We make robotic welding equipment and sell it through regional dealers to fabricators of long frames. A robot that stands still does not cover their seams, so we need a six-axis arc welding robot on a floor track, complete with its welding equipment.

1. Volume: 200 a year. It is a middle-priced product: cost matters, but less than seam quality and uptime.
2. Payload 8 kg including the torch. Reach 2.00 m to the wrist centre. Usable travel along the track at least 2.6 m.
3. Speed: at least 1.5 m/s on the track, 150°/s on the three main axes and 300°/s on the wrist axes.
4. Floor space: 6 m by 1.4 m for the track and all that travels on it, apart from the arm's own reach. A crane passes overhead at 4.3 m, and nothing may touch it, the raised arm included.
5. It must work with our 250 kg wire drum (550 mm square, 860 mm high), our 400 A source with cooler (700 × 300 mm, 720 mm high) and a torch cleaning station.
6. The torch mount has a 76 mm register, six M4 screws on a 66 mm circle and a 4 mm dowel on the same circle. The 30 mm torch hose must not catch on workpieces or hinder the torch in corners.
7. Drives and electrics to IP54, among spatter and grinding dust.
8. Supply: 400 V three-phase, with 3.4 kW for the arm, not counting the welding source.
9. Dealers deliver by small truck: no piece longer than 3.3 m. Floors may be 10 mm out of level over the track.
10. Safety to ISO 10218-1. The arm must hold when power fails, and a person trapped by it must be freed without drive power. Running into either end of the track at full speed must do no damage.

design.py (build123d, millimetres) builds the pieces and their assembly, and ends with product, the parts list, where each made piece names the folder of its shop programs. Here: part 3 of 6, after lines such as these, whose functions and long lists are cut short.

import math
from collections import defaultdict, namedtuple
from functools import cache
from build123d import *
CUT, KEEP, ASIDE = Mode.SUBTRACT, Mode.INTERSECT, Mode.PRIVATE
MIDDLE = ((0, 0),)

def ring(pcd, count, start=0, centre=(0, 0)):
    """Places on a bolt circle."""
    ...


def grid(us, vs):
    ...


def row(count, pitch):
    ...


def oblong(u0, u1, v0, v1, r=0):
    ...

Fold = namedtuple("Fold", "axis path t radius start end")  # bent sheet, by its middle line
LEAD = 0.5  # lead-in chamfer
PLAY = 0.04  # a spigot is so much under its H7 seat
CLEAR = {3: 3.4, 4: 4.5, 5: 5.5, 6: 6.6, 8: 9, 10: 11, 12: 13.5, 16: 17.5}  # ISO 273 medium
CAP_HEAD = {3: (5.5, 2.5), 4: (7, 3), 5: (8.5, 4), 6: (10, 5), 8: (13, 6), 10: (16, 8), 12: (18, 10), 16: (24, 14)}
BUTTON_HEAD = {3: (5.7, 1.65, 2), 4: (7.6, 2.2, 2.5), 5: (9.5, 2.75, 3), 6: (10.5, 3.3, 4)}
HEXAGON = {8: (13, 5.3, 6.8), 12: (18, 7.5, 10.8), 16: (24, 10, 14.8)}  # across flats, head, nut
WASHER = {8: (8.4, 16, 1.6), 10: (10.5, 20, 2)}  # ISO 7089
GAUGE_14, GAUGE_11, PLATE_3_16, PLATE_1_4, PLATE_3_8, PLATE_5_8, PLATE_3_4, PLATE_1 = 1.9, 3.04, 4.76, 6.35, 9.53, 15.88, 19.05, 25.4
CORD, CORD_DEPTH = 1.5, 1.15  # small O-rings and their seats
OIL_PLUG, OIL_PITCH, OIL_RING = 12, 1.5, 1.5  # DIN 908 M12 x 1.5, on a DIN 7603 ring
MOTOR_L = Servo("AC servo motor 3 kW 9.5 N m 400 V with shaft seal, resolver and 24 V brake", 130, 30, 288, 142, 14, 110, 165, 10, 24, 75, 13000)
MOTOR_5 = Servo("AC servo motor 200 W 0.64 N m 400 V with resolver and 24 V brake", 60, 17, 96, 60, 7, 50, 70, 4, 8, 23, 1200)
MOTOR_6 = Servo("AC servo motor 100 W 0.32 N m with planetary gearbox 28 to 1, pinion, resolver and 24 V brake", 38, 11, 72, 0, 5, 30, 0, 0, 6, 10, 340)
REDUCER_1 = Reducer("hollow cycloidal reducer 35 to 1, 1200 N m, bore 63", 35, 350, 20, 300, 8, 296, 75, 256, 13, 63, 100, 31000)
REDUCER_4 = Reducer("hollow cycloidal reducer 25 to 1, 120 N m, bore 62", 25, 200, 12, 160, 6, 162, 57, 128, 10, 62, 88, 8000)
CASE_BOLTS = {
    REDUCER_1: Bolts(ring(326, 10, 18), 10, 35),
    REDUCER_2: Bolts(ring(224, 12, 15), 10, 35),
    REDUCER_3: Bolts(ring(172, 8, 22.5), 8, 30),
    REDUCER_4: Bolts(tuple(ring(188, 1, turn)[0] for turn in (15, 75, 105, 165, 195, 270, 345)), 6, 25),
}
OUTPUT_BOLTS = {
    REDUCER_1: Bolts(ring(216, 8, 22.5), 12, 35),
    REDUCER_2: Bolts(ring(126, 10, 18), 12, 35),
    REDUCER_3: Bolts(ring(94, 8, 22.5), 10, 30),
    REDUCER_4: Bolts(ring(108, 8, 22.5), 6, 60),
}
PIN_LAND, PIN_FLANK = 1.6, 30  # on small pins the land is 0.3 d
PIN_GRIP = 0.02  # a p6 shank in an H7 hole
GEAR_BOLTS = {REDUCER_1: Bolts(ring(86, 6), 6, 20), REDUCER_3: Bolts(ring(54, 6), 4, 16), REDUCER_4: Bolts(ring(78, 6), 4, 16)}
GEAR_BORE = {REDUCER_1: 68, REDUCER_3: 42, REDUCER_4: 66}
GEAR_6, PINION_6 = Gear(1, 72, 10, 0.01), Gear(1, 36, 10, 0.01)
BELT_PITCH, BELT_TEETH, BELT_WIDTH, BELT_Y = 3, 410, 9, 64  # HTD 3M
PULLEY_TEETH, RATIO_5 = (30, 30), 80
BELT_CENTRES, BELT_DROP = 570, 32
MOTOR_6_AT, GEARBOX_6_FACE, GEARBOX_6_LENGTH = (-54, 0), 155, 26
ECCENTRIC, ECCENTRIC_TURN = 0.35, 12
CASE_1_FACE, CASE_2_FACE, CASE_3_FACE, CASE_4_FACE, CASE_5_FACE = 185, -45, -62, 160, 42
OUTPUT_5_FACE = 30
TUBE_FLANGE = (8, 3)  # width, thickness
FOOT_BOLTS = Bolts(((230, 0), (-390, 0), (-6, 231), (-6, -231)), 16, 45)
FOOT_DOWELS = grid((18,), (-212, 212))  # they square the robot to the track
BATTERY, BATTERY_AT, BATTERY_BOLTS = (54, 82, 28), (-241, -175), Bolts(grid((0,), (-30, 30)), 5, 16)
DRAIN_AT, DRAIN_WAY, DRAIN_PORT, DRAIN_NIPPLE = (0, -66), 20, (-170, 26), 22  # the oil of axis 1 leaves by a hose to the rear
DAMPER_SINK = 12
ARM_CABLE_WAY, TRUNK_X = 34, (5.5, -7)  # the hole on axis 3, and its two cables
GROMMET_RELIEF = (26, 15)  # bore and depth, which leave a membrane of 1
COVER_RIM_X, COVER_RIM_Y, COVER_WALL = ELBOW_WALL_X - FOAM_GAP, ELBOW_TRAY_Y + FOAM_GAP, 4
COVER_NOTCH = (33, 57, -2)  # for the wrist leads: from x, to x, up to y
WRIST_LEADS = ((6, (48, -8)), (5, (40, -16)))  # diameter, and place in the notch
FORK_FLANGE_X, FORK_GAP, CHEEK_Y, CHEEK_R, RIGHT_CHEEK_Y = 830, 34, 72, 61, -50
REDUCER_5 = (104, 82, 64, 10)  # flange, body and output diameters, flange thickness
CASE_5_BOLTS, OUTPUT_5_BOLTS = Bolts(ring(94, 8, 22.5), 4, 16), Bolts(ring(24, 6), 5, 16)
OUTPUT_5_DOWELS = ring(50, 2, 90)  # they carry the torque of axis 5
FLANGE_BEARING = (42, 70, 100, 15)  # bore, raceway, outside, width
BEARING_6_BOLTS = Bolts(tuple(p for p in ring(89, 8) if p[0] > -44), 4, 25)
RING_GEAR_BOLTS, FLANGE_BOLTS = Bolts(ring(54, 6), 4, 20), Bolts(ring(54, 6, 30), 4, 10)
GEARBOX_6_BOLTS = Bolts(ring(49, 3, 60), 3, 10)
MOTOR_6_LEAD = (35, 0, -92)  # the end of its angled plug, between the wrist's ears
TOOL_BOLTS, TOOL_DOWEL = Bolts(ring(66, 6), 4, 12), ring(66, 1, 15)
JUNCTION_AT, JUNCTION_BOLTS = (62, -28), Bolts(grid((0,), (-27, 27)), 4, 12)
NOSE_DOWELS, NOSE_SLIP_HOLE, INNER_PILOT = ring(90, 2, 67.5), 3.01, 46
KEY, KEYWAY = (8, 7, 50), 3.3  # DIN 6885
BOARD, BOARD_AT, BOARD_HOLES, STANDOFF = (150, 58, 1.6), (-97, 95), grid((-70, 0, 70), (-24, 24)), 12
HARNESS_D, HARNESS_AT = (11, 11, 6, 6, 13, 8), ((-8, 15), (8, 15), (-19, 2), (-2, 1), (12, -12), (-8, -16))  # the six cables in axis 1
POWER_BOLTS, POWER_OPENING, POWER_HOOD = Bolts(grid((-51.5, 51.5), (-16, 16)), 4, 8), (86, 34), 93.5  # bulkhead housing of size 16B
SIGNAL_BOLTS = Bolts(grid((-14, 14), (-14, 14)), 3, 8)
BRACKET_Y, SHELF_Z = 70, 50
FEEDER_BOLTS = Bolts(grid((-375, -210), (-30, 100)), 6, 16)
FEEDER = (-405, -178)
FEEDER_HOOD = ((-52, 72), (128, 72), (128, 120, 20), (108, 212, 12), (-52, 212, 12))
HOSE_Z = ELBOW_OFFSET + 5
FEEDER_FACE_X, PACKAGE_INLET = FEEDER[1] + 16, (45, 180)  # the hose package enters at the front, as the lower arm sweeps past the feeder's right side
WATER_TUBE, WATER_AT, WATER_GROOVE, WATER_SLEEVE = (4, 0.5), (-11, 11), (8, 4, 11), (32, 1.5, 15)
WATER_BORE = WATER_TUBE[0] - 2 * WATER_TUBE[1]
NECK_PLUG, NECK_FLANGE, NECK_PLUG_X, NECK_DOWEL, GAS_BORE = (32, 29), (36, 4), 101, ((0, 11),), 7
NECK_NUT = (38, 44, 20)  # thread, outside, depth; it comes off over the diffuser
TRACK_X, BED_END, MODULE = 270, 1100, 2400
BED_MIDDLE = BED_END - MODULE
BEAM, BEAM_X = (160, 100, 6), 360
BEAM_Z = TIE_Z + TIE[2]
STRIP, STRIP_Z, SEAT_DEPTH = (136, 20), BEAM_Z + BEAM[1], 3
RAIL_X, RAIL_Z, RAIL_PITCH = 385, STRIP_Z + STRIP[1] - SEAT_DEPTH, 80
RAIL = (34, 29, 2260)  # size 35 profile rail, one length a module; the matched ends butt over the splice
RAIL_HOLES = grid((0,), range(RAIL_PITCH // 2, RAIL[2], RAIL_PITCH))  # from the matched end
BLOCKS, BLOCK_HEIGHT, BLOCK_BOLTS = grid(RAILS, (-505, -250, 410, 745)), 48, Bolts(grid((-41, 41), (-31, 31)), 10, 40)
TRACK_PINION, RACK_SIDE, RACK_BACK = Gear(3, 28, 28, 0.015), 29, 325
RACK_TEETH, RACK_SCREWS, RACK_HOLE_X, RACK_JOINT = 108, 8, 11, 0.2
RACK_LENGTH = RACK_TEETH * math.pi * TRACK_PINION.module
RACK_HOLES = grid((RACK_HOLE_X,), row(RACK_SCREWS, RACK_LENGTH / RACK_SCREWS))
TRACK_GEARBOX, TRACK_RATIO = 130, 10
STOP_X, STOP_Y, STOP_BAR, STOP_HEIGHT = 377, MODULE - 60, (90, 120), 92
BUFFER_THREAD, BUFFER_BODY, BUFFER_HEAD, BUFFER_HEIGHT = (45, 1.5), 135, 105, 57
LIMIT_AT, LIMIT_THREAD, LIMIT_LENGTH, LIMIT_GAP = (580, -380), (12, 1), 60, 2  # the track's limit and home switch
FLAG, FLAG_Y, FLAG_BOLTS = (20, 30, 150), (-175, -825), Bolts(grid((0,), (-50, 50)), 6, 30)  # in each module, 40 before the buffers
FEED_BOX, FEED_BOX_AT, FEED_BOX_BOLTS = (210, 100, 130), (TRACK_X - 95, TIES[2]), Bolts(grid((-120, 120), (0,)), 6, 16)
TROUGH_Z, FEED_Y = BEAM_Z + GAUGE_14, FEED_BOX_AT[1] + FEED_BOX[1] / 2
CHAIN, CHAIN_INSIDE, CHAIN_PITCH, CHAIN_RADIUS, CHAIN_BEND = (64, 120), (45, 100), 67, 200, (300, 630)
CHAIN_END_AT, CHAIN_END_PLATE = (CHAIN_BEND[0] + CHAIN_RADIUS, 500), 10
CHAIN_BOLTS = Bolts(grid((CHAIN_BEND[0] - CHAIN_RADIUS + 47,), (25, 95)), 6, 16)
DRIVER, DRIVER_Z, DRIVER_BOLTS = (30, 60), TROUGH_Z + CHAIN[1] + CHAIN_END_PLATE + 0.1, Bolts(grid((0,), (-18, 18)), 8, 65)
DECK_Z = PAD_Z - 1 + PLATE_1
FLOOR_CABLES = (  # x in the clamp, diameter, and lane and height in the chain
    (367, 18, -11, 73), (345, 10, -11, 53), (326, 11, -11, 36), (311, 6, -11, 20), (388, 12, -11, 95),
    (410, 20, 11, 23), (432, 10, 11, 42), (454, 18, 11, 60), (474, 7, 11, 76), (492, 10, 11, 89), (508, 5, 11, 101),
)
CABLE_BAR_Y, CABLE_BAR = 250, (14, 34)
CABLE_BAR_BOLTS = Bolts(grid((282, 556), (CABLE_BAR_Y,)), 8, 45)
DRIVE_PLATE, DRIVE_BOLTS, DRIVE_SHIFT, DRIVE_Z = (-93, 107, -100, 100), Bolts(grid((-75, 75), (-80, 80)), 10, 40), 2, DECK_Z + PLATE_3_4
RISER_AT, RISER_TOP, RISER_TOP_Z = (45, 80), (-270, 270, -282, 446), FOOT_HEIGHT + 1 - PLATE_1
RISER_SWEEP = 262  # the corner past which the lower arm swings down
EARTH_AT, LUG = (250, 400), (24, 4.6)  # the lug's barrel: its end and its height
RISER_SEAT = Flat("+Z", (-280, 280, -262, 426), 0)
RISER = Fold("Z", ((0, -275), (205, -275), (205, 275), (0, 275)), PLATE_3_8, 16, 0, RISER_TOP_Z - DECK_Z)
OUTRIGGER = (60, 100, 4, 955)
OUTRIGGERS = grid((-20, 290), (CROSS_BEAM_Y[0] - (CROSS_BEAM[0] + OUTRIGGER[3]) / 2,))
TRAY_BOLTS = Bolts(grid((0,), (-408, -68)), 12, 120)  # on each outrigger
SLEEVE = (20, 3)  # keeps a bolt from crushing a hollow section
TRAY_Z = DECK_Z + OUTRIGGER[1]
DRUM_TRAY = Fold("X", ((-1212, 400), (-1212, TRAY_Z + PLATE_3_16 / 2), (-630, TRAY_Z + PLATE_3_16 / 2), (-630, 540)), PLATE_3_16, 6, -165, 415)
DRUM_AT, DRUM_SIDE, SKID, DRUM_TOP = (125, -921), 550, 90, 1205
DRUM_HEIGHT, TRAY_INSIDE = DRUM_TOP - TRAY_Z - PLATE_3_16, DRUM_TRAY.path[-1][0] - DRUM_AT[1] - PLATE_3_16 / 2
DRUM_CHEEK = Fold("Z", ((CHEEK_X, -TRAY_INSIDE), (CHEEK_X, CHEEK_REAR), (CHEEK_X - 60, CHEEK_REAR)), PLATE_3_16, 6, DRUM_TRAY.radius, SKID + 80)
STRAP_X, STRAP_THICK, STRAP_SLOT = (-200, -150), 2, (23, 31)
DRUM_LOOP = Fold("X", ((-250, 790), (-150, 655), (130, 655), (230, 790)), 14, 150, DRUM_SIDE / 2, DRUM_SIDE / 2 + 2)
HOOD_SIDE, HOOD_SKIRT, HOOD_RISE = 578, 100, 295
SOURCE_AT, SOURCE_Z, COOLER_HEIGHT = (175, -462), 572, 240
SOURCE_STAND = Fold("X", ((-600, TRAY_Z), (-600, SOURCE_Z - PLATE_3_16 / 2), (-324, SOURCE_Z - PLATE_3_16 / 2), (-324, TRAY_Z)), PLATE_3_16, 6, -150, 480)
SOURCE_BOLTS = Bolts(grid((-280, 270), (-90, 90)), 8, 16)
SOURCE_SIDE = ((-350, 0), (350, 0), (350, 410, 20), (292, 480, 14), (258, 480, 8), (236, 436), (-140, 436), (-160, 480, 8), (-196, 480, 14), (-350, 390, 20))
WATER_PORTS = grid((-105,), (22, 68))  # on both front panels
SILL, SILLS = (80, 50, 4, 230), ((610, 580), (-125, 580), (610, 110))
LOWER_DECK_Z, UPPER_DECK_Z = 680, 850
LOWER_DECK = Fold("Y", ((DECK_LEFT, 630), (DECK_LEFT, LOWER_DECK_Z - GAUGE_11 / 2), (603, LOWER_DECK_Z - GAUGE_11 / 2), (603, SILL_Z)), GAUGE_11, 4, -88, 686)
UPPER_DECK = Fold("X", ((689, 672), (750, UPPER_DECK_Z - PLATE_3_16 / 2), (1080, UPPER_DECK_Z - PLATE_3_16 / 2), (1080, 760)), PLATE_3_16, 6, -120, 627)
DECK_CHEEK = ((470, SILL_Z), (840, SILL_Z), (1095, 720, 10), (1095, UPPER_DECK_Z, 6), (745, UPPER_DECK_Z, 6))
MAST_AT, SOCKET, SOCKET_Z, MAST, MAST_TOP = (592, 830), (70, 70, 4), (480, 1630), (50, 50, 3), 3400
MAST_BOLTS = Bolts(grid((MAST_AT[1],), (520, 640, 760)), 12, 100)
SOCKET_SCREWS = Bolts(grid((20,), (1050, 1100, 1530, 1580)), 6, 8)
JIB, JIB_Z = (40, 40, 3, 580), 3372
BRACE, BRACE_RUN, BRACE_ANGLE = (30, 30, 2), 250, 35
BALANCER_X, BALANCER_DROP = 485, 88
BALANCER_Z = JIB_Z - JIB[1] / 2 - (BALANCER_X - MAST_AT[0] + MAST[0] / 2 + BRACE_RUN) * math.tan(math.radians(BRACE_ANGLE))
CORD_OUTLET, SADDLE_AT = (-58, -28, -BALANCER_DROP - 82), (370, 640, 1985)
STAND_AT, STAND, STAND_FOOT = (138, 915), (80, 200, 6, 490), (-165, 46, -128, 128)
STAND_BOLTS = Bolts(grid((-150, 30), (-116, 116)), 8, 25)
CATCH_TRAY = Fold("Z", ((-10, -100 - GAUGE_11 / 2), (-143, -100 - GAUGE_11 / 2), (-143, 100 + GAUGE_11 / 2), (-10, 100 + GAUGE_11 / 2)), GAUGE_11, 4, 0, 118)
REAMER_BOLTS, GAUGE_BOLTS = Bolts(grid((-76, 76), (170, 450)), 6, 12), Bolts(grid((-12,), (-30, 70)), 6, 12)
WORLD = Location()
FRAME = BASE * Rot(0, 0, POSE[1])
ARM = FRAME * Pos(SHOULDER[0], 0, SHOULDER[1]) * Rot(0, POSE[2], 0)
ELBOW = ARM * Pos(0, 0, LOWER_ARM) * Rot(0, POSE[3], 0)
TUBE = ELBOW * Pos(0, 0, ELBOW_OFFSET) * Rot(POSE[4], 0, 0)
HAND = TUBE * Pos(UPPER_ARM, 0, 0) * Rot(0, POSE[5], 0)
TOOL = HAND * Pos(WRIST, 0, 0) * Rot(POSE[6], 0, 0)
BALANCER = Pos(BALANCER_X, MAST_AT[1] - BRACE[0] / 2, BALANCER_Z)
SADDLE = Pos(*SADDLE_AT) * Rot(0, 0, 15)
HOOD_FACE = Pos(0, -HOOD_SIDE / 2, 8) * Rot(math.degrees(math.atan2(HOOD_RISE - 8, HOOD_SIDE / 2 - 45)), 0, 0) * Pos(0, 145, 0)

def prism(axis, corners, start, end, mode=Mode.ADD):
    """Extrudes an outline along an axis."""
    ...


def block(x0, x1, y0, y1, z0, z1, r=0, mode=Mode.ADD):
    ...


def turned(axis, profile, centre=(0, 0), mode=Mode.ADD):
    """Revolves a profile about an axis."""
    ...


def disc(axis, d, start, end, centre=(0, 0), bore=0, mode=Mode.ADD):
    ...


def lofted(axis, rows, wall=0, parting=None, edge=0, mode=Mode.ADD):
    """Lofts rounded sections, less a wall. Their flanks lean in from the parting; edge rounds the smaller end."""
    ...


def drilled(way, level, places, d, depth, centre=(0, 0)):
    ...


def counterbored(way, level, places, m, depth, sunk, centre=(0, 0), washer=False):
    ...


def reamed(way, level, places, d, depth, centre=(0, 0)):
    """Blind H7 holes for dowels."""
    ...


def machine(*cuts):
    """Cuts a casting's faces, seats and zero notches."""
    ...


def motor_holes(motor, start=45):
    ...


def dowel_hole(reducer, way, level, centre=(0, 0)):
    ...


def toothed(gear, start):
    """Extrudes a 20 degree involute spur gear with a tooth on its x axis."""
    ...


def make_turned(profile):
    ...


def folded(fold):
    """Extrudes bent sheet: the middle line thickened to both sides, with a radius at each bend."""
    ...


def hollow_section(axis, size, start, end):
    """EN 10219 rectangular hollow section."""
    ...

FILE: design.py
def make_chain_driver():
    high = DECK_Z - PLATE_1 - DRIVER_Z
    with BuildPart() as driver:
        Box(*DRIVER, high, align=(Align.CENTER, Align.CENTER, Align.MIN))
        drilled("-Z", 0, DRIVER_BOLTS.places, CLEAR[8], high)
    return driver.part


def make_riser_half():
    with BuildPart() as half:
        folded(RISER)
    return half.part


def make_riser_top():
    with BuildPart() as top:
        prism("Z", ((*RISER_TOP[::2], RISER_SWEEP), *oblong(*RISER_TOP, 20)[1:]), 1 - PLATE_1, 1)
        machine(RISER_SEAT)
        drilled("+Z", 0, (EARTH_AT,), 8, PLATE_1)
        drilled("+Z", 0, [(y, -x) for x, y in FOOT_BOLTS.places], 16, PLATE_1)
        reamed("+Z", 0, [(y, -x) for x, y in FOOT_DOWELS], 12, 13)
    return top.part


def make_outrigger():
    with BuildPart() as tube:
        hollow_section("Y", OUTRIGGER, -OUTRIGGER[3] / 2, OUTRIGGER[3] / 2)
        drilled("+Z", OUTRIGGER[1] / 2, TRAY_BOLTS.places, SLEEVE[0], OUTRIGGER[1])
    return tube.part


def make_sleeve(length):
    d, wall = SLEEVE
    with BuildPart() as sleeve:
        disc("Z", d, 0, length, bore=d - 2 * wall)
    return sleeve.part


def make_sill():
    with BuildPart() as tube:
        hollow_section("Y", SILL, -SILL[3] / 2, SILL[3] / 2)
    return tube.part


def make_drum_tray():
    with BuildPart() as tray:
        folded(DRUM_TRAY)
        for centre in OUTRIGGERS:
            drilled("-Z", TRAY_Z, TRAY_BOLTS.places, CLEAR[12], PLATE_3_16, centre)
        (x0, x1), (z0, z1) = (DRUM_AT[0] + x for x in STRAP_X), (TRAY_Z + PLATE_3_16 + z for z in STRAP_SLOT)
        prism("Y", oblong(x0 - 3, x1 + 3, z0, z1, 2), DRUM_AT[1] - DRUM_SIDE, DRUM_AT[1] + DRUM_SIDE, CUT)  # for the strap's hooks
    return tray.part


def make_drum_cheek():
    with BuildPart() as cheek:
        folded(DRUM_CHEEK)
    return cheek.part


def make_source_stand():
    with BuildPart() as stand:
        folded(SOURCE_STAND)
        drilled("+Z", SOURCE_Z, SOURCE_BOLTS.places, CLEAR[8], PLATE_3_16, SOURCE_AT)
    return stand.part


def make_lower_deck():
    with BuildPart() as deck:
        folded(LOWER_DECK)
        block(315, 425, 625, 720, 670, 690, 12, CUT)  # floor cables
        block(505, 580, 605, 720, 670, 690, 12, CUT)  # hose package
        block(440, 520, 215, 240, 670, 690, 10, CUT)  # hand slot
        prism("X", oblong(472, 570, 280, 462, 12), 595, 610, CUT)
    return deck.part


def make_upper_deck():
    (x, y), half = MAST_AT, SOCKET[0] / 2 + 2
    with BuildPart() as deck:
        folded(UPPER_DECK)
        block(x - half, x + half + 9, y - half, y + half, 840, 860, 3, CUT)
        drilled("+Z", UPPER_DECK_Z, STAND_BOLTS.places, CLEAR[8], PLATE_3_16, STAND_AT)
    return deck.part


def make_deck_cheek():
    with BuildPart() as cheek:
        prism("X", DECK_CHEEK, 0, PLATE_3_8)
        drilled("-X", 0, MAST_BOLTS.places, CLEAR[12], PLATE_3_8)
    return cheek.part


def make_mast_socket():
    with BuildPart() as socket:
        hollow_section("Z", SOCKET, *SOCKET_Z)
        drilled("+X", SOCKET[0] / 2, [(0, z) for _, z in MAST_BOLTS.places], SLEEVE[0], SOCKET[0])
        drilled("+X", SOCKET[0] / 2, SOCKET_SCREWS.places, SOCKET_SCREWS.m, SOCKET[2])
    return socket.part


def make_socket_cap():
    with BuildPart() as cap:
        block(-SOCKET[0] / 2, SOCKET[0] / 2, -SOCKET[1] / 2, SOCKET[1] / 2, 0, PLATE_3_8, 8)
        drilled("-Z", 0, MIDDLE, 20, PLATE_3_8)  # vent
    return cap.part


def make_mast():
    with BuildPart() as mast:
        hollow_section("Z", MAST, SOCKET_Z[1] + PLATE_3_8, MAST_TOP)
    return mast.part


def make_jib():
    with BuildPart() as jib:
        hollow_section("X", JIB, -JIB[3], 0)
    return jib.part


def make_brace():
    slope = math.radians(BRACE_ANGLE)
    length, flat, steep = BRACE_RUN / math.cos(slope), 20 / math.tan(slope), 20 * math.tan(slope)
    with BuildPart() as brace:
        hollow_section("X", BRACE, -40, length + 40)
        prism("Y", ((-flat, -20), (length + steep, -20), (length - steep, 20), (flat, 20)), -20, 20, KEEP)
        drilled("+Y", BRACE[0] / 2, (((JIB_Z - JIB[1] / 2 - BALANCER_Z) / math.sin(slope), 0),), CLEAR[8], BRACE[0])
    return brace.part


def make_stand_foot():
    with BuildPart() as foot:
        block(*STAND_FOOT, -PLATE_1_4, 0, 8)
        drilled("+Z", 0, STAND_BOLTS.places, CLEAR[8], PLATE_1_4)
        drilled("+Z", 0, MIDDLE, 30, PLATE_1_4)  # vent
    return foot.part


def make_stand_column():
    with BuildPart() as column:
        hollow_section("Z", STAND, 0, STAND[3])
        drilled("-X", -STAND[0] / 2, REAMER_BOLTS.places, 6, STAND[2])
    return column.part


def make_stand_cap():
    with BuildPart() as cap:
        block(-STAND[0] / 2, STAND[0] / 2, -STAND[1] / 2, STAND[1] / 2, 0, PLATE_1_4, 2 * STAND[2])
        drilled("-Z", 0, GAUGE_BOLTS.places, 6, PLATE_1_4)
    return cap.part


def make_catch_tray():
    with BuildPart() as tray:
        folded(CATCH_TRAY)
    return tray.part


# ================================================================ standard parts; screws in tapped holes are set with thread locker
def standard(builder, name):
    builder.part.label = name
    return builder.part


def hexagon(flats, start, end, mode=Mode.ADD):
    prism("Z", ring(flats / math.cos(math.pi / 6), 6), start, end, mode)


def shank(m, length):
    return ((0, -length), (m / 2 - 0.4, -length), (m / 2, 0.4 - length), (m / 2, 0))


@cache
def make_cap_screw(m, length):
    head, key = CAP_HEAD[m]
    with BuildPart() as screw:
        turned("Z", (*shank(m, length), (head / 2, 0), (head / 2, 0.9 * m), (head / 2 - 0.1 * m, m), (0, m)))
        hexagon(key, 0.45 * m, m, CUT)
    return standard(screw, f"ISO4762 M{m}x{length}")


@cache
def make_button_screw(m, length):
    head, height, key = BUTTON_HEAD[m]
    with BuildPart() as screw:
        turned("Z", (*shank(m, length), (head / 2, 0), (head / 2, 0.2 * height), (0.3 * head, height, 0.2 * m), (0, height)))
        hexagon(key, 0.4 * height, height, CUT)
    return standard(screw, f"ISO7380 M{m}x{length}")


def make_hexagon_bolt(m, length):
    with BuildPart() as bolt:
        turned("Z", (*shank(m, length), (0, 0)))
        hexagon(HEXAGON[m][0], 0, HEXAGON[m][1])
    return standard(bolt, f"ISO4017 M{m}x{length}")


def make_nut(m):
    with BuildPart() as nut:
        hexagon(HEXAGON[m][0], 0, HEXAGON[m][2])
        drilled("-Z", 0, MIDDLE, m, HEXAGON[m][2])
    return standard(nut, f"ISO4032 M{m}")


def make_lock_nut(m):
    flats, _, height = HEXAGON[m]
    with BuildPart() as nut:
        hexagon(flats, 0, height)
        turned("Z", ((0, height), (0.47 * flats, height), (0.4 * flats, height + 0.3 * m), (0, height + 0.3 * m)))
        drilled("-Z", 0, MIDDLE, m, height + 0.3 * m)
    return standard(nut, f"ISO7040 M{m}")


def make_washer(m):
    bore, outside, thick = WASHER[m]
    with BuildPart() as washer:
        disc("Z", outside, 0, thick, bore=bore)
    return standard(washer, f"ISO7089 M{m}")


def make_set_screw(m, length):
    with BuildPart() as screw:
        turned("Z", (*shank(m, length), (0, 0)))
        hexagon(m / 2, -m / 2, 0, CUT)
    return standard(screw, f"ISO4026 M{m}x{length}")


def make_stud(m, length):
    with BuildPart() as stud:
        turned("Z", (*shank(m, length), (0, 0)))
    return standard(stud, f"ROD M{m}x{length}")


def make_dowel(d, length):
    with BuildPart() as pin:
        disc("Z", d, 0, length)
        chamfer(pin.edges().filter_by(GeomType.CIRCLE), d / 10)
    return standard(pin, f"ISO2338 {d}x{length}")


def make_diamond_pin(d, sunk, proud, play):
    """A round p6 shank, and a head that bears on two lands along y and is free along x."""
    r, land, lead = (d - play) / 2, min(PIN_LAND, 0.3 * d) / 2, d / 10
    shank, shoulder, length = (d + PIN_GRIP) / 2, sunk - LEAD, sunk + proud
    ridge = land + r * math.tan(math.radians(PIN_FLANK))
    with BuildPart() as pin:
        turned("Z", ((0, shoulder), (r, shoulder), (r, length - lead), (r - lead, length), (0, length)))
        prism("Z", ((ridge, 0), (land, r), (-land, r), (-ridge, 0), (-land, -r), (land, -r)), shoulder, length, KEEP)
        turned("Z", ((0, 0), (shank - lead, 0), (shank, lead), (shank, shoulder), (0, shoulder)))
    return pin.part


def make_standoff():
    with BuildPart() as post:
        disc("Z", 4.2, 0, STANDOFF, bore=3)
    return standard(post, f"STANDOFF M3x{STANDOFF}")


def make_o_ring(bore, cord=CORD):
    with BuildPart() as seal:
        Torus((bore + cord) / 2, cord / 2)
    return standard(seal, f"ORING {bore}x{cord}")


def make_ring(bore, outside, start, end):
    with BuildPart() as piece:
        disc("Z", outside, start, end, bore=bore)
    return piece.part


def make_lip_seal(bore, outside, width):
    r, rim = bore / 2 - 0.45, outside / 2  # the lip presses on its shaft
    return make_turned(((r + 1, 0), (rim, 0), (rim, width), (rim - 1.5, width), (rim - 1.5, 2), (r + 2.5, 2), (r + 2.5, width - 1), (r, width - 1), (r, width - 3)))


def make_oil_plug():
    with BuildPart() as plug:
        turned("Z", (*shank(OIL_PLUG, 12), (8.5, 0), (8.5, 3), (0, 3)))
        hexagon(6, -4, 3, CUT)
    return plug.part


def make_drain_nipple():
    with BuildPart() as nipple:
        turned("Z", (*shank(OIL_PLUG, 10), (7, 0), (7, DRAIN_NIPPLE), (0, DRAIN_NIPPLE)))
        hexagon(16, 0, 14)
        drilled("-Z", -10, MIDDLE, 6, DRAIN_NIPPLE + 10)
    return nipple.part


def make_drain_port():
    with BuildPart() as port:
        turned("Z", (*shank(OIL_PLUG, DRAIN_NIPPLE), (8, 0), (8, 18, 2), (0, 18)))
        hexagon(19, 0, 6)
    return port.part


def make_end_buffer():
    rod = ((28.5, 0), (28.5, 16, 1), (9, 16), (9, BUFFER_HEAD - 15), (17.5, BUFFER_HEAD - 15), (17.5, BUFFER_HEAD, 2), (0, BUFFER_HEAD))
    return make_turned((*shank(BUFFER_THREAD[0], BUFFER_BODY), *rod))


def make_buffer_nut():
    with BuildPart() as nut:
        disc("Z", 57, 0, 10, bore=BUFFER_THREAD[0])
        drilled("-Z", 0, ring(57, 4, 45), 6, 10)  # for a hook spanner
    return nut.part


def make_limit_switch():
    nose = DECK_Z - STRIP_Z - STRIP[1] - FLAG[1] - LIMIT_GAP
    with BuildPart() as switch:
        disc("Z", LIMIT_THREAD[0], -nose, LIMIT_LENGTH - nose)
        hexagon(17, 0, 4)
    return switch.part


def make_damper(size, m):
    with BuildPart() as damper:
        block(*row(2, size[0]), *row(2, size[1]), 0, size[2], 3)
        counterbored("+Z", size[2], MIDDLE, m, size[2], DAMPER_SINK)
    return damper.part


def make_cable_gland():
    with BuildPart() as gland:
        turned("Z", ((0, -8), (16, -8), (16, 6), (18, 6), (18, 26, 5), (0, 26)))
        hexagon(36, 0, 5)
        drilled("-Z", -8, MIDDLE, 25, 34)
    return gland.part


def make_grommet(hole, sizes, places):
    r = hole / 2 + 0.4
    with BuildPart() as grommet:
        turned("Z", ((0, -4), (r + 4, -4), (r + 4, 0), (r, 0), (r, 11), (r - 1, 12), (0, 12)))
        for d, place in zip(sizes, places):
            drilled("-Z", -4, (place,), d, 16)
    return grommet.part


def make_arm_grommet():
    """Its membrane keeps dust out without gripping, so the cables take the twist of axis 3 along the whole lower arm."""
    with BuildPart() as grommet:
        add(make_grommet(ARM_CABLE_WAY, HARNESS_D[4:], grid(TRUNK_X, (0,))))
        collar = grommet.faces().sort_by(Axis.Z)[0]
        drilled("-Z", collar.center().Z, MIDDLE, *GROMMET_RELIEF)
    return grommet.part

def make_cover_grommet():
    x0, x1, y = COVER_NOTCH
    with BuildPart() as grommet:
        block(x0 - 0.4, x1 + 0.4, COVER_RIM_Y, y + 0.4, 110, 120)
        for z in (109.5, 118.5):
            block(x0 - 3, x1 + 3, COVER_RIM_Y, y + 3, z, z + 2)
        for d, place in WRIST_LEADS:
            drilled("-Z", 109, (place,), d, 12)
    return grommet.part


def make_cable_bar():
    (x0, y), (x1, _) = CABLE_BAR_BOLTS.places
    low, high = CABLE_BAR
    with BuildPart() as bar:
        prism("Y", ((x0 - 10, 0), (x0 + 10, 0), (x0 + 10, low), (x1 - 10, low), (x1 - 10, 0), (x1 + 10, 0), (x1 + 10, high, 3), (x0 - 10, high, 3)), y - 18, y + 18)
        drilled("+Z", high, CABLE_BAR_BOLTS.places, CLEAR[8], high)
        for x, d, *_ in FLOOR_CABLES:
            drilled("+Z", high, ((x, y),), d, high)
    return bar.part


def chain_place(run):
    """A place on the chain's middle line, so far from its fixed end; its y runs along the chain."""
    (x, y), straight, bend = CHAIN_BEND, CHAIN_BEND[1] - FEED_Y, math.pi * CHAIN_RADIUS
    turn = min(max(run - straight, 0), bend)
    return Pos(x, y) * Rot(0, 0, -math.degrees(turn / CHAIN_RADIUS)) * Pos(-CHAIN_RADIUS, run - straight - turn)


def make_energy_chain():
    (x, y), (high, wide), (inner_high, inner_wide) = CHAIN_BEND, CHAIN, CHAIN_INSIDE
    band, fixed = (wide - inner_wide) / 2, x - CHAIN_RADIUS
    links = [k * CHAIN_PITCH for k in range(1, int((2 * y - FEED_Y - CHAIN_END_AT[1] + math.pi * CHAIN_RADIUS) / CHAIN_PITCH) + 1)]
    with BuildPart() as chain:
        for z in (0, wide - band):
            disc("Z", 2 * CHAIN_RADIUS + high, z, z + band, CHAIN_BEND, 2 * CHAIN_RADIUS - high)
            block(fixed - high, x + CHAIN_RADIUS + high, FEED_Y, y, z, z + band, mode=CUT)
            for middle, end in ((fixed, FEED_Y), CHAIN_END_AT):
                block(middle - high / 2, middle + high / 2, end, y, z, z + band)
        bars = [block(side * inner_high / 2, side * (high / 2 - 1), -12, 12, band, wide - band, mode=ASIDE) for side in (-1, 1)]
        add([chain_place(run - CHAIN_PITCH / 2) * bar for run in links for bar in bars])
        drilled("+Z", wide, [tuple(chain_place(run).position)[:2] for run in links], 24, 2)  # pivots
        block(fixed + inner_high / 2, CHAIN_BOLTS.places[0][0] + 12, FEED_Y, FEED_Y + 6, 0, wide)  # the fixed end's flange
        drilled("-Y", FEED_Y, CHAIN_BOLTS.places, CLEAR[6], 6)
    return chain.part


def make_chain_end():
    half = CHAIN[0] / 2 + 0.1
    with BuildPart() as end:
        block(-half - 6, half + 6, -40, 40, -30, 0, 3)
        block(-half, half, -40, 40, -30, -CHAIN_END_PLATE, mode=CUT)
        drilled("+Z", 0, DRIVER_BOLTS.places, DRIVER_BOLTS.m, CHAIN_END_PLATE)
    return end.part


def make_earth_lug():
    with BuildPart() as lug:
        block(-8, 8, -8, 12, 0, 2, 5)
        disc("Y", 9, 9, LUG[0], (0, LUG[1]))
        drilled("+Z", 2, MIDDLE, 8.4, 2)
    return lug.part


def make_hose_clamp():
    with BuildPart() as clamp:
        turned("Z", (*shank(6, 7), (9, 0), (9, 8), (0, 8)))
        disc("Y", 50, -12, 12, (0, 29), 39)
    return clamp.part


# ================================================================ motors: flange face on z = 0, shaft toward +z
def octagon(side, cut, r=0):
    a, b = side / 2, side / 2 - cut
    return tuple((u, v, r) for u, v in ((a, -b), (a, b), (b, a), (-b, a), (-a, b), (-a, -b), (-b, -a), (b, -a)))


def motor_sizes(motor):
    """Inside a motor: the stator's and the bearings' diameter, and a hundredth of its length."""
    return round(0.84 * motor.side), round(0.42 * motor.side), motor.length / 100


def make_motor_housing(motor):
    stator, bearing, step = motor_sizes(motor)
    half, groove, pilot = motor.plate / 2, motor.side / 40, 3 if motor in (MOTOR_5, MOTOR_6) else 6
    with BuildPart() as housing:
        prism("Z", octagon(motor.side, motor.cut, groove), -80 * step, 0)
        for u, v in grid((-motor.side / 2, motor.side / 2), (-motor.side / 7, motor.side / 7)):
            for x, y in ((u, v), (v, u)):
                block(x - groove, x + groove, y - groove, y + groove, -72 * step, -12 * step, mode=CUT)
        if motor.plate:
            block(-half, half, -half, half, -motor.lip, 0, motor.plate / 8)
            drilled("+Z", 0, motor_holes(motor), CLEAR[motor.screw], motor.lip)
        turned("Z", ((0, 0), ((motor.pilot - PLAY) / 2, 0), ((motor.pilot - PLAY) / 2, pilot - LEAD), (motor.pilot / 2 - LEAD, pilot), (0, pilot)))
        disc("Z", motor.shaft + 5, -80 * step, 3, mode=CUT)
        disc("Z", bearing, -64 * step, -2 * step, mode=CUT)
        disc("Z", stator, -58 * step, -8 * step, mode=CUT)
        disc("Z", stator, -80 * step, -66 * step, mode=CUT)
    return housing.part


def make_motor_cap(motor):
    stator, _, step = motor_sizes(motor)
    with BuildPart() as cap:
        prism("Z", octagon(motor.side, motor.cut, motor.side / 14), -motor.length, -80 * step)
        fillet(cap.faces().sort_by(Axis.Z)[0].edges(), motor.side / 30)
        if motor.plate:
            block(0, 0.62 * motor.side, -motor.side / 7, motor.side / 7, -96 * step, -83 * step, 2)  # keyed plug
        else:
            drilled("+X", motor.side / 2, ((0, -90 * step),), 9, 2)  # flush socket
        if motor == MOTOR_L:
            for place in ring(118, 4, 45):
                disc("Z", 11, -motor.length, 4 - motor.length, place, 8.5, CUT)  # sunk screw heads
        disc("Z", stator, -97 * step, -80 * step, mode=CUT)
    return cap.part


def make_motor_stator(motor):
    stator, _, step = motor_sizes(motor)
    r, bore = stator / 2, 0.28 * stator
    return make_turned(((bore, -16 * step), (bore + 1, -10 * step), (r - 2, -10 * step), (r, -16 * step), (r, -50 * step), (r - 2, -56 * step), (bore + 1, -56 * step), (bore, -50 * step)))


def make_motor_bearing(motor):
    _, bearing, step = motor_sizes(motor)
    return make_ring(motor.shaft + 4 + PLAY, bearing, -6 * step, 0)


def make_motor_brake(motor):
    stator, _, step = motor_sizes(motor)
    with BuildPart() as brake:
        disc("Z", stator - 4, -82 * step, -66 * step, bore=motor.shaft + 6)
        disc("Z", 0.7 * stator, -72 * step, -69 * step, mode=CUT)
    return brake.part


def make_motor_resolver(motor):
    _, bearing, step = motor_sizes(motor)
    return make_ring(motor.shaft + 5, bearing + 4, -97 * step, -86 * step)


def make_motor_rotor(motor, pinion=None):
    stator, _, step = motor_sizes(motor)
    with BuildPart() as rotor:
        disc("Z", motor.shaft + 4, -95 * step, 0)
        disc("Z", 0.56 * stator - 1.2, -50 * step, -16 * step)  # magnets
        disc("Z", motor.shaft + 7, -58 * step + 0.05, -8 * step - 0.05)  # shoulders between the bearings
        disc("Z", 0.7 * stator - 2, -72 * step + 0.2, -69 * step - 0.2)  # brake disc
        disc("Z", motor.shaft, 0, motor.reach)
        if pinion:
            toothed(pinion, motor.reach - pinion.width)
        elif motor == MOTOR_L:
            block(0, motor.shaft / 2 + 3, -KEY[0] / 2, KEY[0] / 2, motor.reach - KEY[2] - 2, motor.reach - 2)
            drilled("+Z", motor.reach, MIDDLE, 8, 19)  # DIN 332 DS M8
        elif motor == MOTOR_5:
            block(motor.shaft / 2 - 0.5, motor.shaft, -5, 5, 4, motor.reach, mode=CUT)
    return rotor.part


# ================================================================ reducers: mounting face on z = 0, output toward +z
def reducer_sizes(reducer):
    """The case's bore, and where the two main bearings start."""
    return reducer.out + 2 * reducer.race, (1, reducer.length - 14 - reducer.race)


def make_reducer_case(reducer):
    bore, (first, second) = reducer_sizes(reducer)
    bolts, spigot = CASE_BOLTS[reducer], (reducer.spigot - PLAY) / 2
    with BuildPart() as case:
        turned("Z", ((0, -reducer.sunk), (spigot - 1, -reducer.sunk), (spigot, 1 - reducer.sunk), (spigot, 0), (reducer.od / 2, 0), (reducer.od / 2, reducer.lip, 1), (reducer.body / 2, reducer.lip), (reducer.body / 2, reducer.length - 6, 1), (0, reducer.length - 6)))
        disc("Z", bore, -reducer.sunk if reducer == REDUCER_4 else 0, reducer.length, mode=CUT)
        disc("Z", reducer.sleeve + 0.2, -reducer.sunk, 0, mode=CUT)
        disc("Z", bore + 2, first + reducer.race, second, bore=reducer.out + 2)  # pin ring
        disc("Z", reducer.spigot + 8.8, 0, 1.6, bore=reducer.spigot + 3.2, mode=CUT)  # O-ring groove
        drilled("-Z", 0, bolts.places, CLEAR[bolts.m], reducer.lip)
    return case.part


def make_reducer_carrier(reducer, tube=0):
    bolts = OUTPUT_BOLTS[reducer]
    with BuildPart() as carrier:
        disc("Z", reducer.out - PLAY, 0.5, reducer.length, bore=reducer.bore if tube else 0)
        if tube:
            seat = reducer.length - TUBE_FLANGE[1]
            disc("Z", tube + 2 * TUBE_FLANGE[0], seat, reducer.length, mode=CUT)
            disc("Z", reducer.bore + 7.8, seat - CORD_DEPTH, seat, bore=reducer.bore + 3.2, mode=CUT)  # O-ring groove
        disc("Z", reducer.sleeve + 0.1, 0, reducer.length - (15 if tube else 13), mode=CUT)
        disc("Z", reducer.sleeve + 6.1, 17.95, reducer.length - 19.95, mode=CUT)
        if reducer == REDUCER_4:
            counterbored("-Z", 0, bolts.places, bolts.m, reducer.length, 9)
        else:
            drilled("+Z", reducer.length, bolts.places, bolts.m, 20)
        dowel_hole(reducer, "+Z", reducer.length)
        if reducer == REDUCER_1:
            drain = ((DRAIN_AT[0], -DRAIN_AT[1]),)
            drilled("+Z", reducer.length, drain, OIL_PLUG, 12)
            drilled("+Z", reducer.length, drain, 8, reducer.length)
            drilled("+Y", reducer.out / 2, ((DRAIN_AT[0], reducer.length - 17),), 6, (reducer.out - reducer.sleeve) / 2 + 2)
    return carrier.part


def make_reducer_input(reducer):
    end = -reducer.sunk - 2
    with BuildPart() as sleeve:
        disc("Z", reducer.sleeve, end, reducer.length - 15.1, bore=reducer.bore)
        disc("Z", reducer.sleeve + 6, 18, reducer.length - 20, bore=reducer.bore)
        disc("Z", GEAR_BORE[reducer] - PLAY, end - 6, end, bore=reducer.bore)
        drilled("-Z", end, GEAR_BOLTS[reducer].places, GEAR_BOLTS[reducer].m, 12)
    return sleeve.part


def make_sun_gear(d):
    """A gearbox's input gear, where it sits on the large motor's shaft."""
    end = MOTOR_L.reach
    with BuildPart() as sun:
        disc("Z", d, 32, end + 22)
        drilled("-Z", 0, MIDDLE, MOTOR_L.shaft, end)
        block(0, MOTOR_L.shaft / 2 + KEYWAY, -KEY[0] / 2, KEY[0] / 2, 0, end, mode=CUT)
        counterbored("+Z", end + 22, MIDDLE, 8, 22, 12)
    return sun.part


def make_main_bearing(reducer):
    return make_ring(reducer.out + PLAY, reducer.out + 2 * reducer.race, 0, reducer.race)


def make_output_seal(reducer):
    return make_lip_seal(reducer.out, reducer.out + 2 * reducer.race, 7)


def make_wave_case():
    flange, body, out, lip = REDUCER_5
    with BuildPart() as case:
        disc("Z", flange - PLAY, 0, lip, bore=8.1)
        disc("Z", body, FORK_GAP - CASE_5_FACE, 0)
        disc("Z", out + 0.1, -9, 5.1, mode=CUT)
        drilled("-Z", 0, CASE_5_BOLTS.places, CLEAR[4], lip)
    return case.part


def make_wave_output():
    face = OUTPUT_5_FACE - CASE_5_FACE
    with BuildPart() as output:
        disc("Z", REDUCER_5[2], face, 5)
        disc("Z", 12 - PLAY, face - 4, face)
        disc("Z", 60.1, -1.1, 5, mode=CUT)
        drilled("-Z", face, OUTPUT_5_BOLTS.places, 5, 9.5)
        reamed("-Z", face, OUTPUT_5_DOWELS, 5, 7)
    return output.part


def make_wave_generator():
    with BuildPart() as generator:
        disc("Z", 60, -1, 5)
        disc("Z", 8, 5, 28)
        block(3.5, 8, -5, 5, 10.2, 28, mode=CUT)
    return generator.part


def pulley_radius(teeth):
    """Over the tips of the teeth."""
    return teeth * BELT_PITCH / (2 * math.pi) - 0.38


def make_pulley(teeth):
    r = pulley_radius(teeth)
    with BuildPart() as pulley:
        disc("Z", 2 * r, -5, 5)
        drilled("+Z", 5, ring(2 * r - 0.7, teeth, 180 / teeth), 1.9, 10)
        for start in (-6, 5):
            disc("Z", 2 * r + 4, start, start + 1)
        disc("Z", 16, -11.5, -6)
        drilled("+Z", 6, MIDDLE, 8, 18)
        drilled("+X", 8, ((0, -8.75),), 3, 5)
    return pulley.part


def make_belt():
    small, large = map(pulley_radius, PULLEY_TEETH)
    lean = math.asin((large - small) / BELT_CENTRES)
    with BuildPart() as belt:
        for more, mode in ((1.2, Mode.ADD), (0, CUT)):
            (x0, y0), (x1, y1) = ((x - (r + more) * math.sin(lean), (r + more) * math.cos(lean)) for x, r in ((-BELT_CENTRES, small), (0, large)))
            with BuildSketch():
                with BuildLine():
                    Line((x0, y0), (x1, y1))
                    ThreePointArc((x1, y1), (large + more, 0), (x1, -y1))
                    Line((x1, -y1), (x0, -y0))
                    ThreePointArc((x0, -y0), (-BELT_CENTRES - small - more, 0), (x0, y0))
                make_face()
            extrude(amount=BELT_WIDTH / 2, both=True, mode=mode)
    return belt.part


def make_gearbox_6_case():
    centre = (0, ECCENTRIC)
    with BuildPart() as case:
        disc("Z", 42 - PLAY, -GEARBOX_6_LENGTH, 0, centre)
        disc("Z", 56, 0, 4, centre)
        disc("Z", 12.1, 0, 4, mode=CUT)
        disc("Z", MOTOR_6.pilot, -GEARBOX_6_LENGTH, 0, mode=CUT)
        with BuildSketch():
            for u, v in GEARBOX_6_BOLTS.places:
                with BuildLine(mode=ASIDE):
                    arc = CenterArc(centre, math.hypot(u, v), math.degrees(math.atan2(v, u)) - ECCENTRIC_TURN, 2 * ECCENTRIC_TURN)
                SlotArc(arc, CLEAR[3])
        extrude(amount=4, mode=CUT)
    return case.part


def make_motor_6_plug():
    side, level = MOTOR_6.side / 2, -0.9 * MOTOR_6.length
    with BuildPart() as plug:
        disc("X", 9, side - 2, MOTOR_6_LEAD[0] + 3.7, (0, level))
        disc("Z", 7, MOTOR_6_LEAD[2], level, MOTOR_6_LEAD[:2])
    return plug.part


def make_gearbox_6_output():
    with BuildPart() as output:
        disc("Z", MOTOR_6.pilot - 1, 3.2 - GEARBOX_6_LENGTH, -0.1)
        disc("Z", 12, -0.1, 5)
        toothed(PINION_6, 5)
        drilled("-Z", -GEARBOX_6_LENGTH, MIDDLE, MOTOR_6.shaft + 1, MOTOR_6.reach + 1)
    return output.part


def make_flange_bearing_outer():
    _, race, outside, width = FLANGE_BEARING
    with BuildPart() as outer:
        turned("Z", ((race / 2 + 0.3, 0), ((outside - PLAY) / 2, 0), ((outside - PLAY) / 2, width - 0.5), (race / 2 + 0.3, width - 0.5), (race / 2 + 0.3, 10.3), (race / 2 + 3.1, 7.5), (race / 2 + 0.3, 4.7)))
        counterbored("+Z", width - 0.5, BEARING_6_BOLTS.places, 4, width, 4.5)
    return outer.part


def make_flange_bearing_inner():
    bore, race, _, width = FLANGE_BEARING
    with BuildPart() as inner:
        turned("Z", ((bore / 2, 0), (race / 2, 0), (race / 2, 4.5), (race / 2 + 3, 7.5), (race / 2, 10.5), (race / 2, width), (bore / 2, width)))
        drilled("-Z", 0, MIDDLE, INNER_PILOT, 2.5)
        drilled("+Z", width, MIDDLE, INNER_PILOT, 2.5)
        drilled("-Z", 0, RING_GEAR_BOLTS.places + FLANGE_BOLTS.places, 4, width)
    return inner.part


def make_track_gearbox():
    half = MOTOR_L.plate / 2
    with BuildPart() as case:
        disc("Z", 128, 0, TRACK_GEARBOX)
        disc("Z", 186, 0, 12)
        disc("Z", MOTOR_L.pilot - PLAY, -40, 0)
        block(-half, half, -half, half, TRACK_GEARBOX - 20, TRACK_GEARBOX, 16)
        disc("Z", MOTOR_L.pilot, 10, TRACK_GEARBOX, mode=CUT)
        disc("Z", 45.1, -40, 10, mode=CUT)
        drilled("-Z", 0, motor_holes(MOTOR_L, 0), CLEAR[10], 12)
        drilled("+Z", TRACK_GEARBOX, motor_holes(MOTOR_L), 10, 20)
    return case.part


def make_track_pinion():
    low = RAIL_Z + 2 - DRIVE_Z
    with BuildPart() as pinion:
        toothed(TRACK_PINION, low)
        disc("Z", 45, low, 11)
        disc("Z", MOTOR_L.pilot - 1, 10.1, 70)  # planet carrier
        disc("Z", 44.1, 31, 70, mode=CUT)
    return pinion.part


# ================================================================ guides
def rail_section(more=0):
    half, high = RAIL[0] / 2 + more, RAIL[1] + more
    right = ((half, 0), (half, 9), (half - 4.5, 13), (half - 4.5, 18 - more), (half, 22 - more), (half, high - 2), (half - 2, high))
    return right + tuple((-u, v) for u, v in right[::-1])


def make_rail():
    with BuildPart() as rail:
        prism("Y", rail_section(), 0, RAIL[2])
        counterbored("+Z", RAIL[1], RAIL_HOLES, 8, RAIL[1], 12)
    return rail.part


def make_guide_block():
    with BuildPart() as runner:
        block(-34, 34, -56, 56, 7.5, BLOCK_HEIGHT - 3, 3)
        block(-50, 50, -40, 40, BLOCK_HEIGHT - 18, BLOCK_HEIGHT)
        prism("Y", rail_section(0.05), -60, 60, CUT)
        drilled("+Z", BLOCK_HEIGHT, BLOCK_BOLTS.places, 10, 18)
    return runner.part


def make_rack():
    m, thin = TRACK_PINION.module, TRACK_PINION.thin
    pitch, lean = math.pi * m, math.tan(math.radians(20))
    wide, narrow = pitch / 4 + 1.25 * m * lean - thin / 2, pitch / 4 - m * lean - thin / 2
    root, end = RACK_SIDE - 2.25 * m, (RACK_LENGTH - RACK_JOINT) / 2
    teeth = [(x, y + step) for y in row(RACK_TEETH, pitch) for x, step in ((root, -wide), (RACK_SIDE, -narrow), (RACK_SIDE, narrow), (root, wide))]
    with BuildPart() as rack:
        prism("Z", ((0, -end), (root, -end), *teeth, (root, end), (0, end)), 0, RACK_SIDE)
        counterbored("+Z", RACK_SIDE, RACK_HOLES, 8, RACK_SIDE, 12)
    return rack.part


# ================================================================ connectors
def make_power_socket():
    half, (long, wide) = POWER_HOOD / 2, POWER_OPENING
    with BuildPart() as socket:
        block(-56.5, 56.5, -21.5, 21.5, 0, 4, 4)
        block(-half, half, -21.5, 21.5, 4, 28, 5)
        block(*row(2, long - 2), *row(2, wide - 2), -18, 0, 2)
        drilled("-Z", 0, POWER_BOLTS.places, CLEAR[4], 4)
    return socket.part


def make_power_plug():
    half = POWER_HOOD / 2
    with BuildPart() as plug:
        prism("Y", ((-half, 28), (half, 28), (half, 86, 6), (26 - half, 86, 10), (-half, 55, 10)), -21.5, 21.5)
        disc("X", 30, half, half + 20, (0, 68))
    return plug.part


def make_signal_socket():
    with BuildPart() as socket:
        block(-18, 18, -18, 18, 0, 3, 3)
        disc("Z", 21, -14, 14)
        drilled("-Z", 0, SIGNAL_BOLTS.places, CLEAR[3], 3)
    return socket.part


def make_signal_plug():
    with BuildPart() as plug:
        turned("Z", ((0, 14), (13, 14), (13, 26), (11, 26), (11, 48, 5), (0, 48)))
        disc("X", 17, 0, 30, (0, 37))
    return plug.part


def make_brake_button():
    """Its cap lies 2 below the rim of a guard collar."""
    with BuildPart() as button:
        turned("Z", ((0, -22), (5, -22), (5, -8), (6, -8), (6, 0), (6.8, 0), (6.8, 9), (5.5, 9), (5.5, 3), (5, 3), (5, 7, 1), (0, 7)))
        hexagon(14, 0, 3)
    return button.part


def make_battery():
    with BuildPart() as pack:
        block(*row(2, BATTERY[0]), *row(2, BATTERY[1]), -BATTERY[2], 0, 6)
        drilled("+Z", 0, BATTERY_BOLTS.places, 5, 11)
    return pack.part


def make_harness_block():
    with BuildPart() as junction:
        block(-22, 22, -33, 33, 0, 4, 3)
        block(-22, 22, -21, 21, 4, 34, 3)
        drilled("-Z", 0, JUNCTION_BOLTS.places, CLEAR[4], 4)
    return junction.part


def make_feed_box():
    length, width, high = FEED_BOX
    with BuildPart() as box:
        block(-132, 132, -40, 40, 0, 3, 4)
        block(-length / 2, length / 2, -width / 2, width / 2, 0, high, 6)
        drilled("-Z", 0, FEED_BOX_BOLTS.places, CLEAR[6], 3)
        drilled("+Y", width / 2, CHAIN_BOLTS.places, CHAIN_BOLTS.m, 13, (-FEED_BOX_AT[0], 0))
    return box.part


# ================================================================ welding equipment
def louvres(low, high):
    for z in range(low, high, 22):
        block(340, 351, -120, 120, z, z + 11, mode=CUT)


def make_source_case():
    with BuildPart() as case:
        prism("Y", SOURCE_SIDE, -150, 150)
        fillet([edge for face in case.faces().filter_by(Plane.XZ) for edge in face.edges() if edge.center().Z > 1], 6)
        for y0, y1 in ((-151, -146), (146, 151)):
            block(-290, 285, y0, y1, 8, 380, mode=CUT)
        block(325, 351, -122, 122, 225, 395, mode=CUT)
        louvres(24, 215)
    return case.part


def make_cooler_case():
    with BuildPart() as case:
        block(-350, 350, -150, 150, 0, COOLER_HEIGHT - 6, 8)
        block(-340, 340, -140, 140, 0, COOLER_HEIGHT, 8)
        for y0, y1 in ((-151, -146), (146, 151)):
            block(-290, 285, y0, y1, 8, COOLER_HEIGHT - 10, mode=CUT)
        block(325, 351, -122, 122, 40, 210, mode=CUT)
        drilled("-Z", 0, SOURCE_BOLTS.places, 8, 14)
    return case.part


def make_side_panel(height):
    with BuildPart() as panel:
        block(-290, 285, -1, 1, 8, height)
    return panel.part


def make_front_panel():
    with BuildPart() as panel:
        block(325, 330, -122, 122, 0, 170)
        for place in grid((-75, 0, 75), (45, 125)):
            disc("X", 32, 330, 350, place)
        for place in WATER_PORTS:
            disc("X", 14, 330, 350, place)
    return panel.part


def make_source_handle():
    with BuildPart() as handle:
        disc("X", 22, -160, 258, (0, 462))
        prism("Y", SOURCE_SIDE, -20, 20, CUT)
    return handle.part


def make_drum_skid():
    half = DRUM_SIDE / 2
    with BuildPart() as skid:
        block(-half, half, -half - 6, half + 6, SKID - 20, SKID)
        for x in (35 - half, 0, half - 35):
            block(x - 35, x + 35, -half - 6, half + 6, 0, SKID - 20)
    return skid.part


def make_wire_drum():
    half = DRUM_SIDE / 2
    with BuildPart() as drum:
        block(-half, half, -half, half, SKID, DRUM_HEIGHT, 10)
        block(8 - half, half - 8, 8 - half, half - 8, SKID + 8, DRUM_HEIGHT, 4, CUT)
        block(*STRAP_X, -half, half, DRUM_HEIGHT - STRAP_THICK, DRUM_HEIGHT, mode=CUT)  # the strap beds into the rim
    return drum.part


def make_drum_loop():
    with BuildPart() as loop:
        folded(DRUM_LOOP)
    return loop.part


def make_drum_strap():
    """From a hook in each of the tray's lips over the drum's rim."""
    half, hook = STRAP_THICK / 2, TRAY_INSIDE + PLATE_3_16 + STRAP_THICK
    front = ((DRUM_SIDE / 2 + STRAP_THICK, DRUM_HEIGHT - half), (TRAY_INSIDE - 3, STRAP_SLOT[1] - half), (hook, STRAP_SLOT[1] - half), (hook, STRAP_SLOT[1] + 14))
    with BuildPart() as strap:
        folded(Fold("X", tuple((-y, z) for y, z in front[::-1]) + front, STRAP_THICK, half, *STRAP_X))
    return strap.part


def make_strap_ratchet():
    with BuildPart() as ratchet:
        block(STRAP_X[0] - 5, STRAP_X[1] + 5, -80, 80, -6, 32, 6)
        block(*STRAP_X, -80, 80, -STRAP_THICK, 0, mode=CUT)
    return ratchet.part


def make_wire_coil():
    return make_ring(360, 520, SKID + 8, SKID + 560)


def make_drum_hood():
    half = HOOD_SIDE / 2
    with BuildPart() as hood:
        block(-half - 8, half + 8, -half - 8, half + 8, -HOOD_SKIRT, 6 - HOOD_SKIRT, 24)
        block(-half, half, -half, half, -HOOD_SKIRT, 8, 18)
        lofted("Z", ((8, -half, half, -half, half, 18), (HOOD_RISE, -45, 45, -45, 45, 18)))
        block(4 - half, half - 4, 4 - half, half - 4, -HOOD_SKIRT, 0, 14, CUT)
        lofted("Z", ((0, 20 - half, half - 20, 20 - half, half - 20, 14), (HOOD_RISE - 5, -42, 42, -42, 42, 14)), mode=CUT)
        add(HOOD_FACE * block(-88, 88, -92, 92, -4, 3, 6, ASIDE))  # window frame, with its rivets
        add([HOOD_FACE * disc("Z", 10, 0, 5, place, mode=ASIDE) for place in grid((-74, 74), (-78, 78))])
        add(HOOD_FACE * disc("Z", 140, -30, 5, mode=ASIDE), mode=CUT)
        add(HOOD_FACE * disc("Z", 150, -2, 1, mode=ASIDE), mode=CUT)
        drilled("+Z", HOOD_RISE, MIDDLE, 20, 6)
    return hood.part


def make_hood_window():
    with BuildPart() as window:
        disc("Z", 150, -2, 1)
    return window.part


def make_conduit_coupling():
    return make_turned(((3, -12), (15, -12), (15, -5), (10, -5), (10, 0), (22, 0), (22, 8), (17, 10), (17, 46, 5), (8, 52), (3, 52)))


def make_feeder_body():
    rear, front = FEEDER
    with BuildPart() as feeder:
        block(rear, front, -52, 120, SHELF_Z, 72, 6)
        prism("X", ((-50, 60), (105, 60), (80, 200, 12), (-50, 200, 12)), front, FEEDER_FACE_X)
        turned("X", ((0, front), (27, front), (27, front + 60, 4), (19, front + 64), (19, front + 95), (0, front + 95)), (0, HOSE_Z))  # torch coupling
        for x in (rear + 35, front - 35):
            block(x - 16, x + 16, -25, 12, 212, 217, 4)  # latches
        block(rear + 19, front + 4, -14, 0, 195, 214)
        drilled("-Z", SHELF_Z, FEEDER_BOLTS.places, 6, 12)
    return feeder.part


def make_feeder_hood():
    rear, front = FEEDER
    with BuildPart() as hood:
        prism("X", FEEDER_HOOD, rear, front)
        fillet([edge for face in hood.faces().filter_by(Plane.YZ) for edge in face.edges() if edge.center().Z > 73], 6)
        turned("Y", ((0, 100), (42, 100), (40, 150, 6), (28, 150), (27, 146), (0, 146)), (-285, 120))  # feed motor's dome
        block(rear + 19, front, -14, 0, 195, 214, mode=CUT)
        for place in ((40, 150), (95, 105)):
            disc("X", 22, rear - 22, rear, place)  # inlets for wire, and for control and gas
    return hood.part


def make_torch_mount():
    ribs = [corner for z in (22, 36, 50) for corner in ((28, z), (25, z + 1), (25, z + 5), (28, z + 6))]
    with BuildPart() as mount:
        turned("Z", ((0, 0), (38.02, 0), (38.02, -3), (41, -3), (41, 5), (28, 5), *ribs, (28, 72), (NECK_NUT[0] / 2, 100), (NECK_NUT[0] / 2, 125), (0, 125)))
        drilled("+Z", 125, MIDDLE, NECK_PLUG[0], 125 - NECK_PLUG_X)
        drilled("+Z", NECK_PLUG_X, NECK_DOWEL, 4.01, 5)
        for places, bore in ((MIDDLE, GAS_BORE), (grid(WATER_AT, (0,)), WATER_BORE)):
            drilled("-Z", 0, places, bore, NECK_PLUG_X)
            drilled("+Z", NECK_PLUG_X, places, bore + 4.4, CORD_DEPTH)  # O-ring seat
        drilled("-Z", 0, TOOL_BOLTS.places, CLEAR[4], 5)
        drilled("-Z", 0, TOOL_DOWEL, 4.05, 5)
    return mount.part


def make_neck_nut():
    thread, outside, depth = NECK_NUT
    with BuildPart() as nut:
        disc("Z", outside, -depth, 4, bore=WATER_SLEEVE[0] + 0.4)
        drilled("-Z", -depth, MIDDLE, thread, depth)
        drilled("-Z", -depth, ring(outside + 3, 12), 5, depth + 4)  # flutes for the hand
    return nut.part


def make_contact_tip():
    return make_turned(((0.7, -8), (3, -8), (3, 0), (4, 0), (4, 14), (2, 20), (0.7, 20)))


def make_balancer():
    with BuildPart() as balancer:
        turned("Y", ((0, -4), (76, -4, 10), (76, -52, 14), (30, -60), (28, -55), (16, -55), (14, -64), (0, -64)), (0, -BALANCER_DROP))
        prism("Y", oblong(-14, 14, -40, 14, 10), -5, 0)
        disc("Z", 20, CORD_OUTLET[2], -BALANCER_DROP, CORD_OUTLET[:2])
        drilled("+Y", 0, MIDDLE, CLEAR[8], 5)
    return balancer.part


def make_balancer_cord():
    """Paid out to the saddle, with its stop ball and hook."""
    eye = Vector(0, 0, 125)
    run = (SADDLE.inverse() * BALANCER * Pos(*CORD_OUTLET)).position - eye
    with BuildPart() as cord:
        prism("X", ((-5, 128, 3), (5, 128, 3), (20, 90, 20), (20, 44, 12), (-16, 44, 8), (-16, 56), (-11, 56), (-11, 49.7, 4), (14, 49.7, 7), (14, 88, 14), (-5, 118, 3)), -2, 2)
        with Locations(Plane(eye, z_dir=run)):
            Cylinder(1.5, run.length - 0.22, align=(Align.CENTER, Align.CENTER, Align.MIN))
            with Locations((0, 0, 80)):
                Sphere(13)
    return cord.part


def make_hose_saddle():
    with BuildPart() as saddle:
        turned("X", ((31, -50), (35, -50), (26, -16), (26, 16), (35, 50), (31, 50), (19, 16), (19, -16)))
        disc("Z", 42, -6, 6, (0, -44), 26)  # eye for the wire conduit
        prism("Y", ((-30, 22), (30, 22), (12, 58, 8), (-12, 58, 8)), -4, 4)
        drilled("+Y", 4, ((0, 42),), 16, 8)
    return saddle.part

def make_torch_reamer():
    x = -STAND[0] / 2
    with BuildPart() as reamer:
        block(x - 6, x, -86, 86, 150, 470)
        block(x - 88, x - 6, -64, 64, 135, 480, 6)
        block(x - 120, x - 6, -64, 64, 480, 492, 6)
        prism("Z", ((x - 10, -50), (x - 10, 50), (x - 50, 50), (x - 32, 0), (x - 50, -50)), 492, 560)  # vee that takes the nozzle
        disc("X", 44, x - 135, x - 84, (0, 535))  # clamp cylinder
        block(x - 115, x - 88, -28, 28, 492, 562, 3)
        disc("Z", 14, 492, 540, (x - 58, 0))  # reamer
        disc("Z", 44, 150, 270, (x - 108, -36))  # spray bottle
        prism("Y", ((x - 88, 300), (x - 88, 450), (x - 128, 450, 8), (x - 183, 330, 8), (x - 183, 285, 8), (x - 118, 285)), -55, 45)  # wire cutter
        prism("X", ((-25, 455), (-5, 410), (15, 455)), x - 158, x - 100, CUT)
        drilled("+X", x, REAMER_BOLTS.places, CLEAR[6], 6)
    return reamer.part


def make_tool_point_gauge():
    with BuildPart() as gauge:
        block(-24, 34, -90, 90, 0, 6, 5)
        block(0, 30, -80, -56, 6, 180, 3)
        block(8, 28, 20, 60, 6, 40)
        disc("X", 170, 8, 28, (40, 115), 120)
        block(0, 30, -50, 20, 140, 210, mode=CUT)
        block(0, 30, -80, -56, 140, 180, 3)
        drilled("-Z", 0, GAUGE_BOLTS.places, CLEAR[6], 6)
    return gauge.part


# ================================================================ placing
LINKS = {
    "bed": WORLD, "carriage": WORLD, "track rotor": WORLD, "track pinion": WORLD, "stop slider": WORLD,
    "frame": FRAME, "input 1": FRAME, "rotor 1": FRAME, "rotor 2": FRAME, "lower arm": ARM,
    "elbow": ELBOW, "input 3": ELBOW, "rotor 3": ELBOW, "input 4": ELBOW, "rotor 4": ELBOW,
    "upper arm": TUBE, "input 5": TUBE, "rotor 5": TUBE,
    "wrist": HAND, "pinion 6": HAND, "rotor 6": HAND, "flange": TOOL,
}
bodies, copies, standard_parts = {body: [] for body in LINKS}, defaultdict(list), {}


def on(body, *places):
    """Places on a body, in its link's coordinates."""
    return [(body, LINKS[body] * place) for place in places or (WORLD,)]


def within(units, places):
    return [(body, unit * place) for body, unit in units for place in places]


def fit(name, piece, *groups):
    """A piece's copies, each entered under its body."""
    places = [entry for group in groups for entry in group]
    for number, (body, _) in enumerate(places, 1):
        bodies[body].append(f"{name}-{number}")
        copies[name].append(f"{name}-{number}")
    if piece.label:
        standard_parts[name] = {"bought": piece.label}
    return [place * piece for _, place in places]


def meshed(wheel_place, wheel, pinion_place, pinion):
    """The pinion's place, turned so that its gaps take the wheel's teeth."""
    there, back = (wheel_place.inverse() * pinion_place).position, (pinion_place.inverse() * wheel_place).position
    sense = round(wheel_place.z_axis.direction.dot(pinion_place.z_axis.direction))
    turn = math.atan2(back.Y, back.X) + (math.pi + sense * wheel.teeth * math.atan2(there.Y, there.X)) / pinion.teeth
    return pinion_place * Rot(0, 0, math.degrees(turn))


END_STOPS = [Pos(TRACK_X + x, BED_MIDDLE, STRIP_Z + STRIP[1]) * Rot(0, 0, turn) * Pos(0, STOP_Y) for turn in (0, 180) for x in (-STOP_X, STOP_X)]
SPLICES = [Pos(TRACK_X + x, BED_MIDDLE, BEAM_Z + BEAM[1] / 2) * Rot(0, 180 * (x < 0), 0) for x in (-BEAM_X, BEAM_X)]
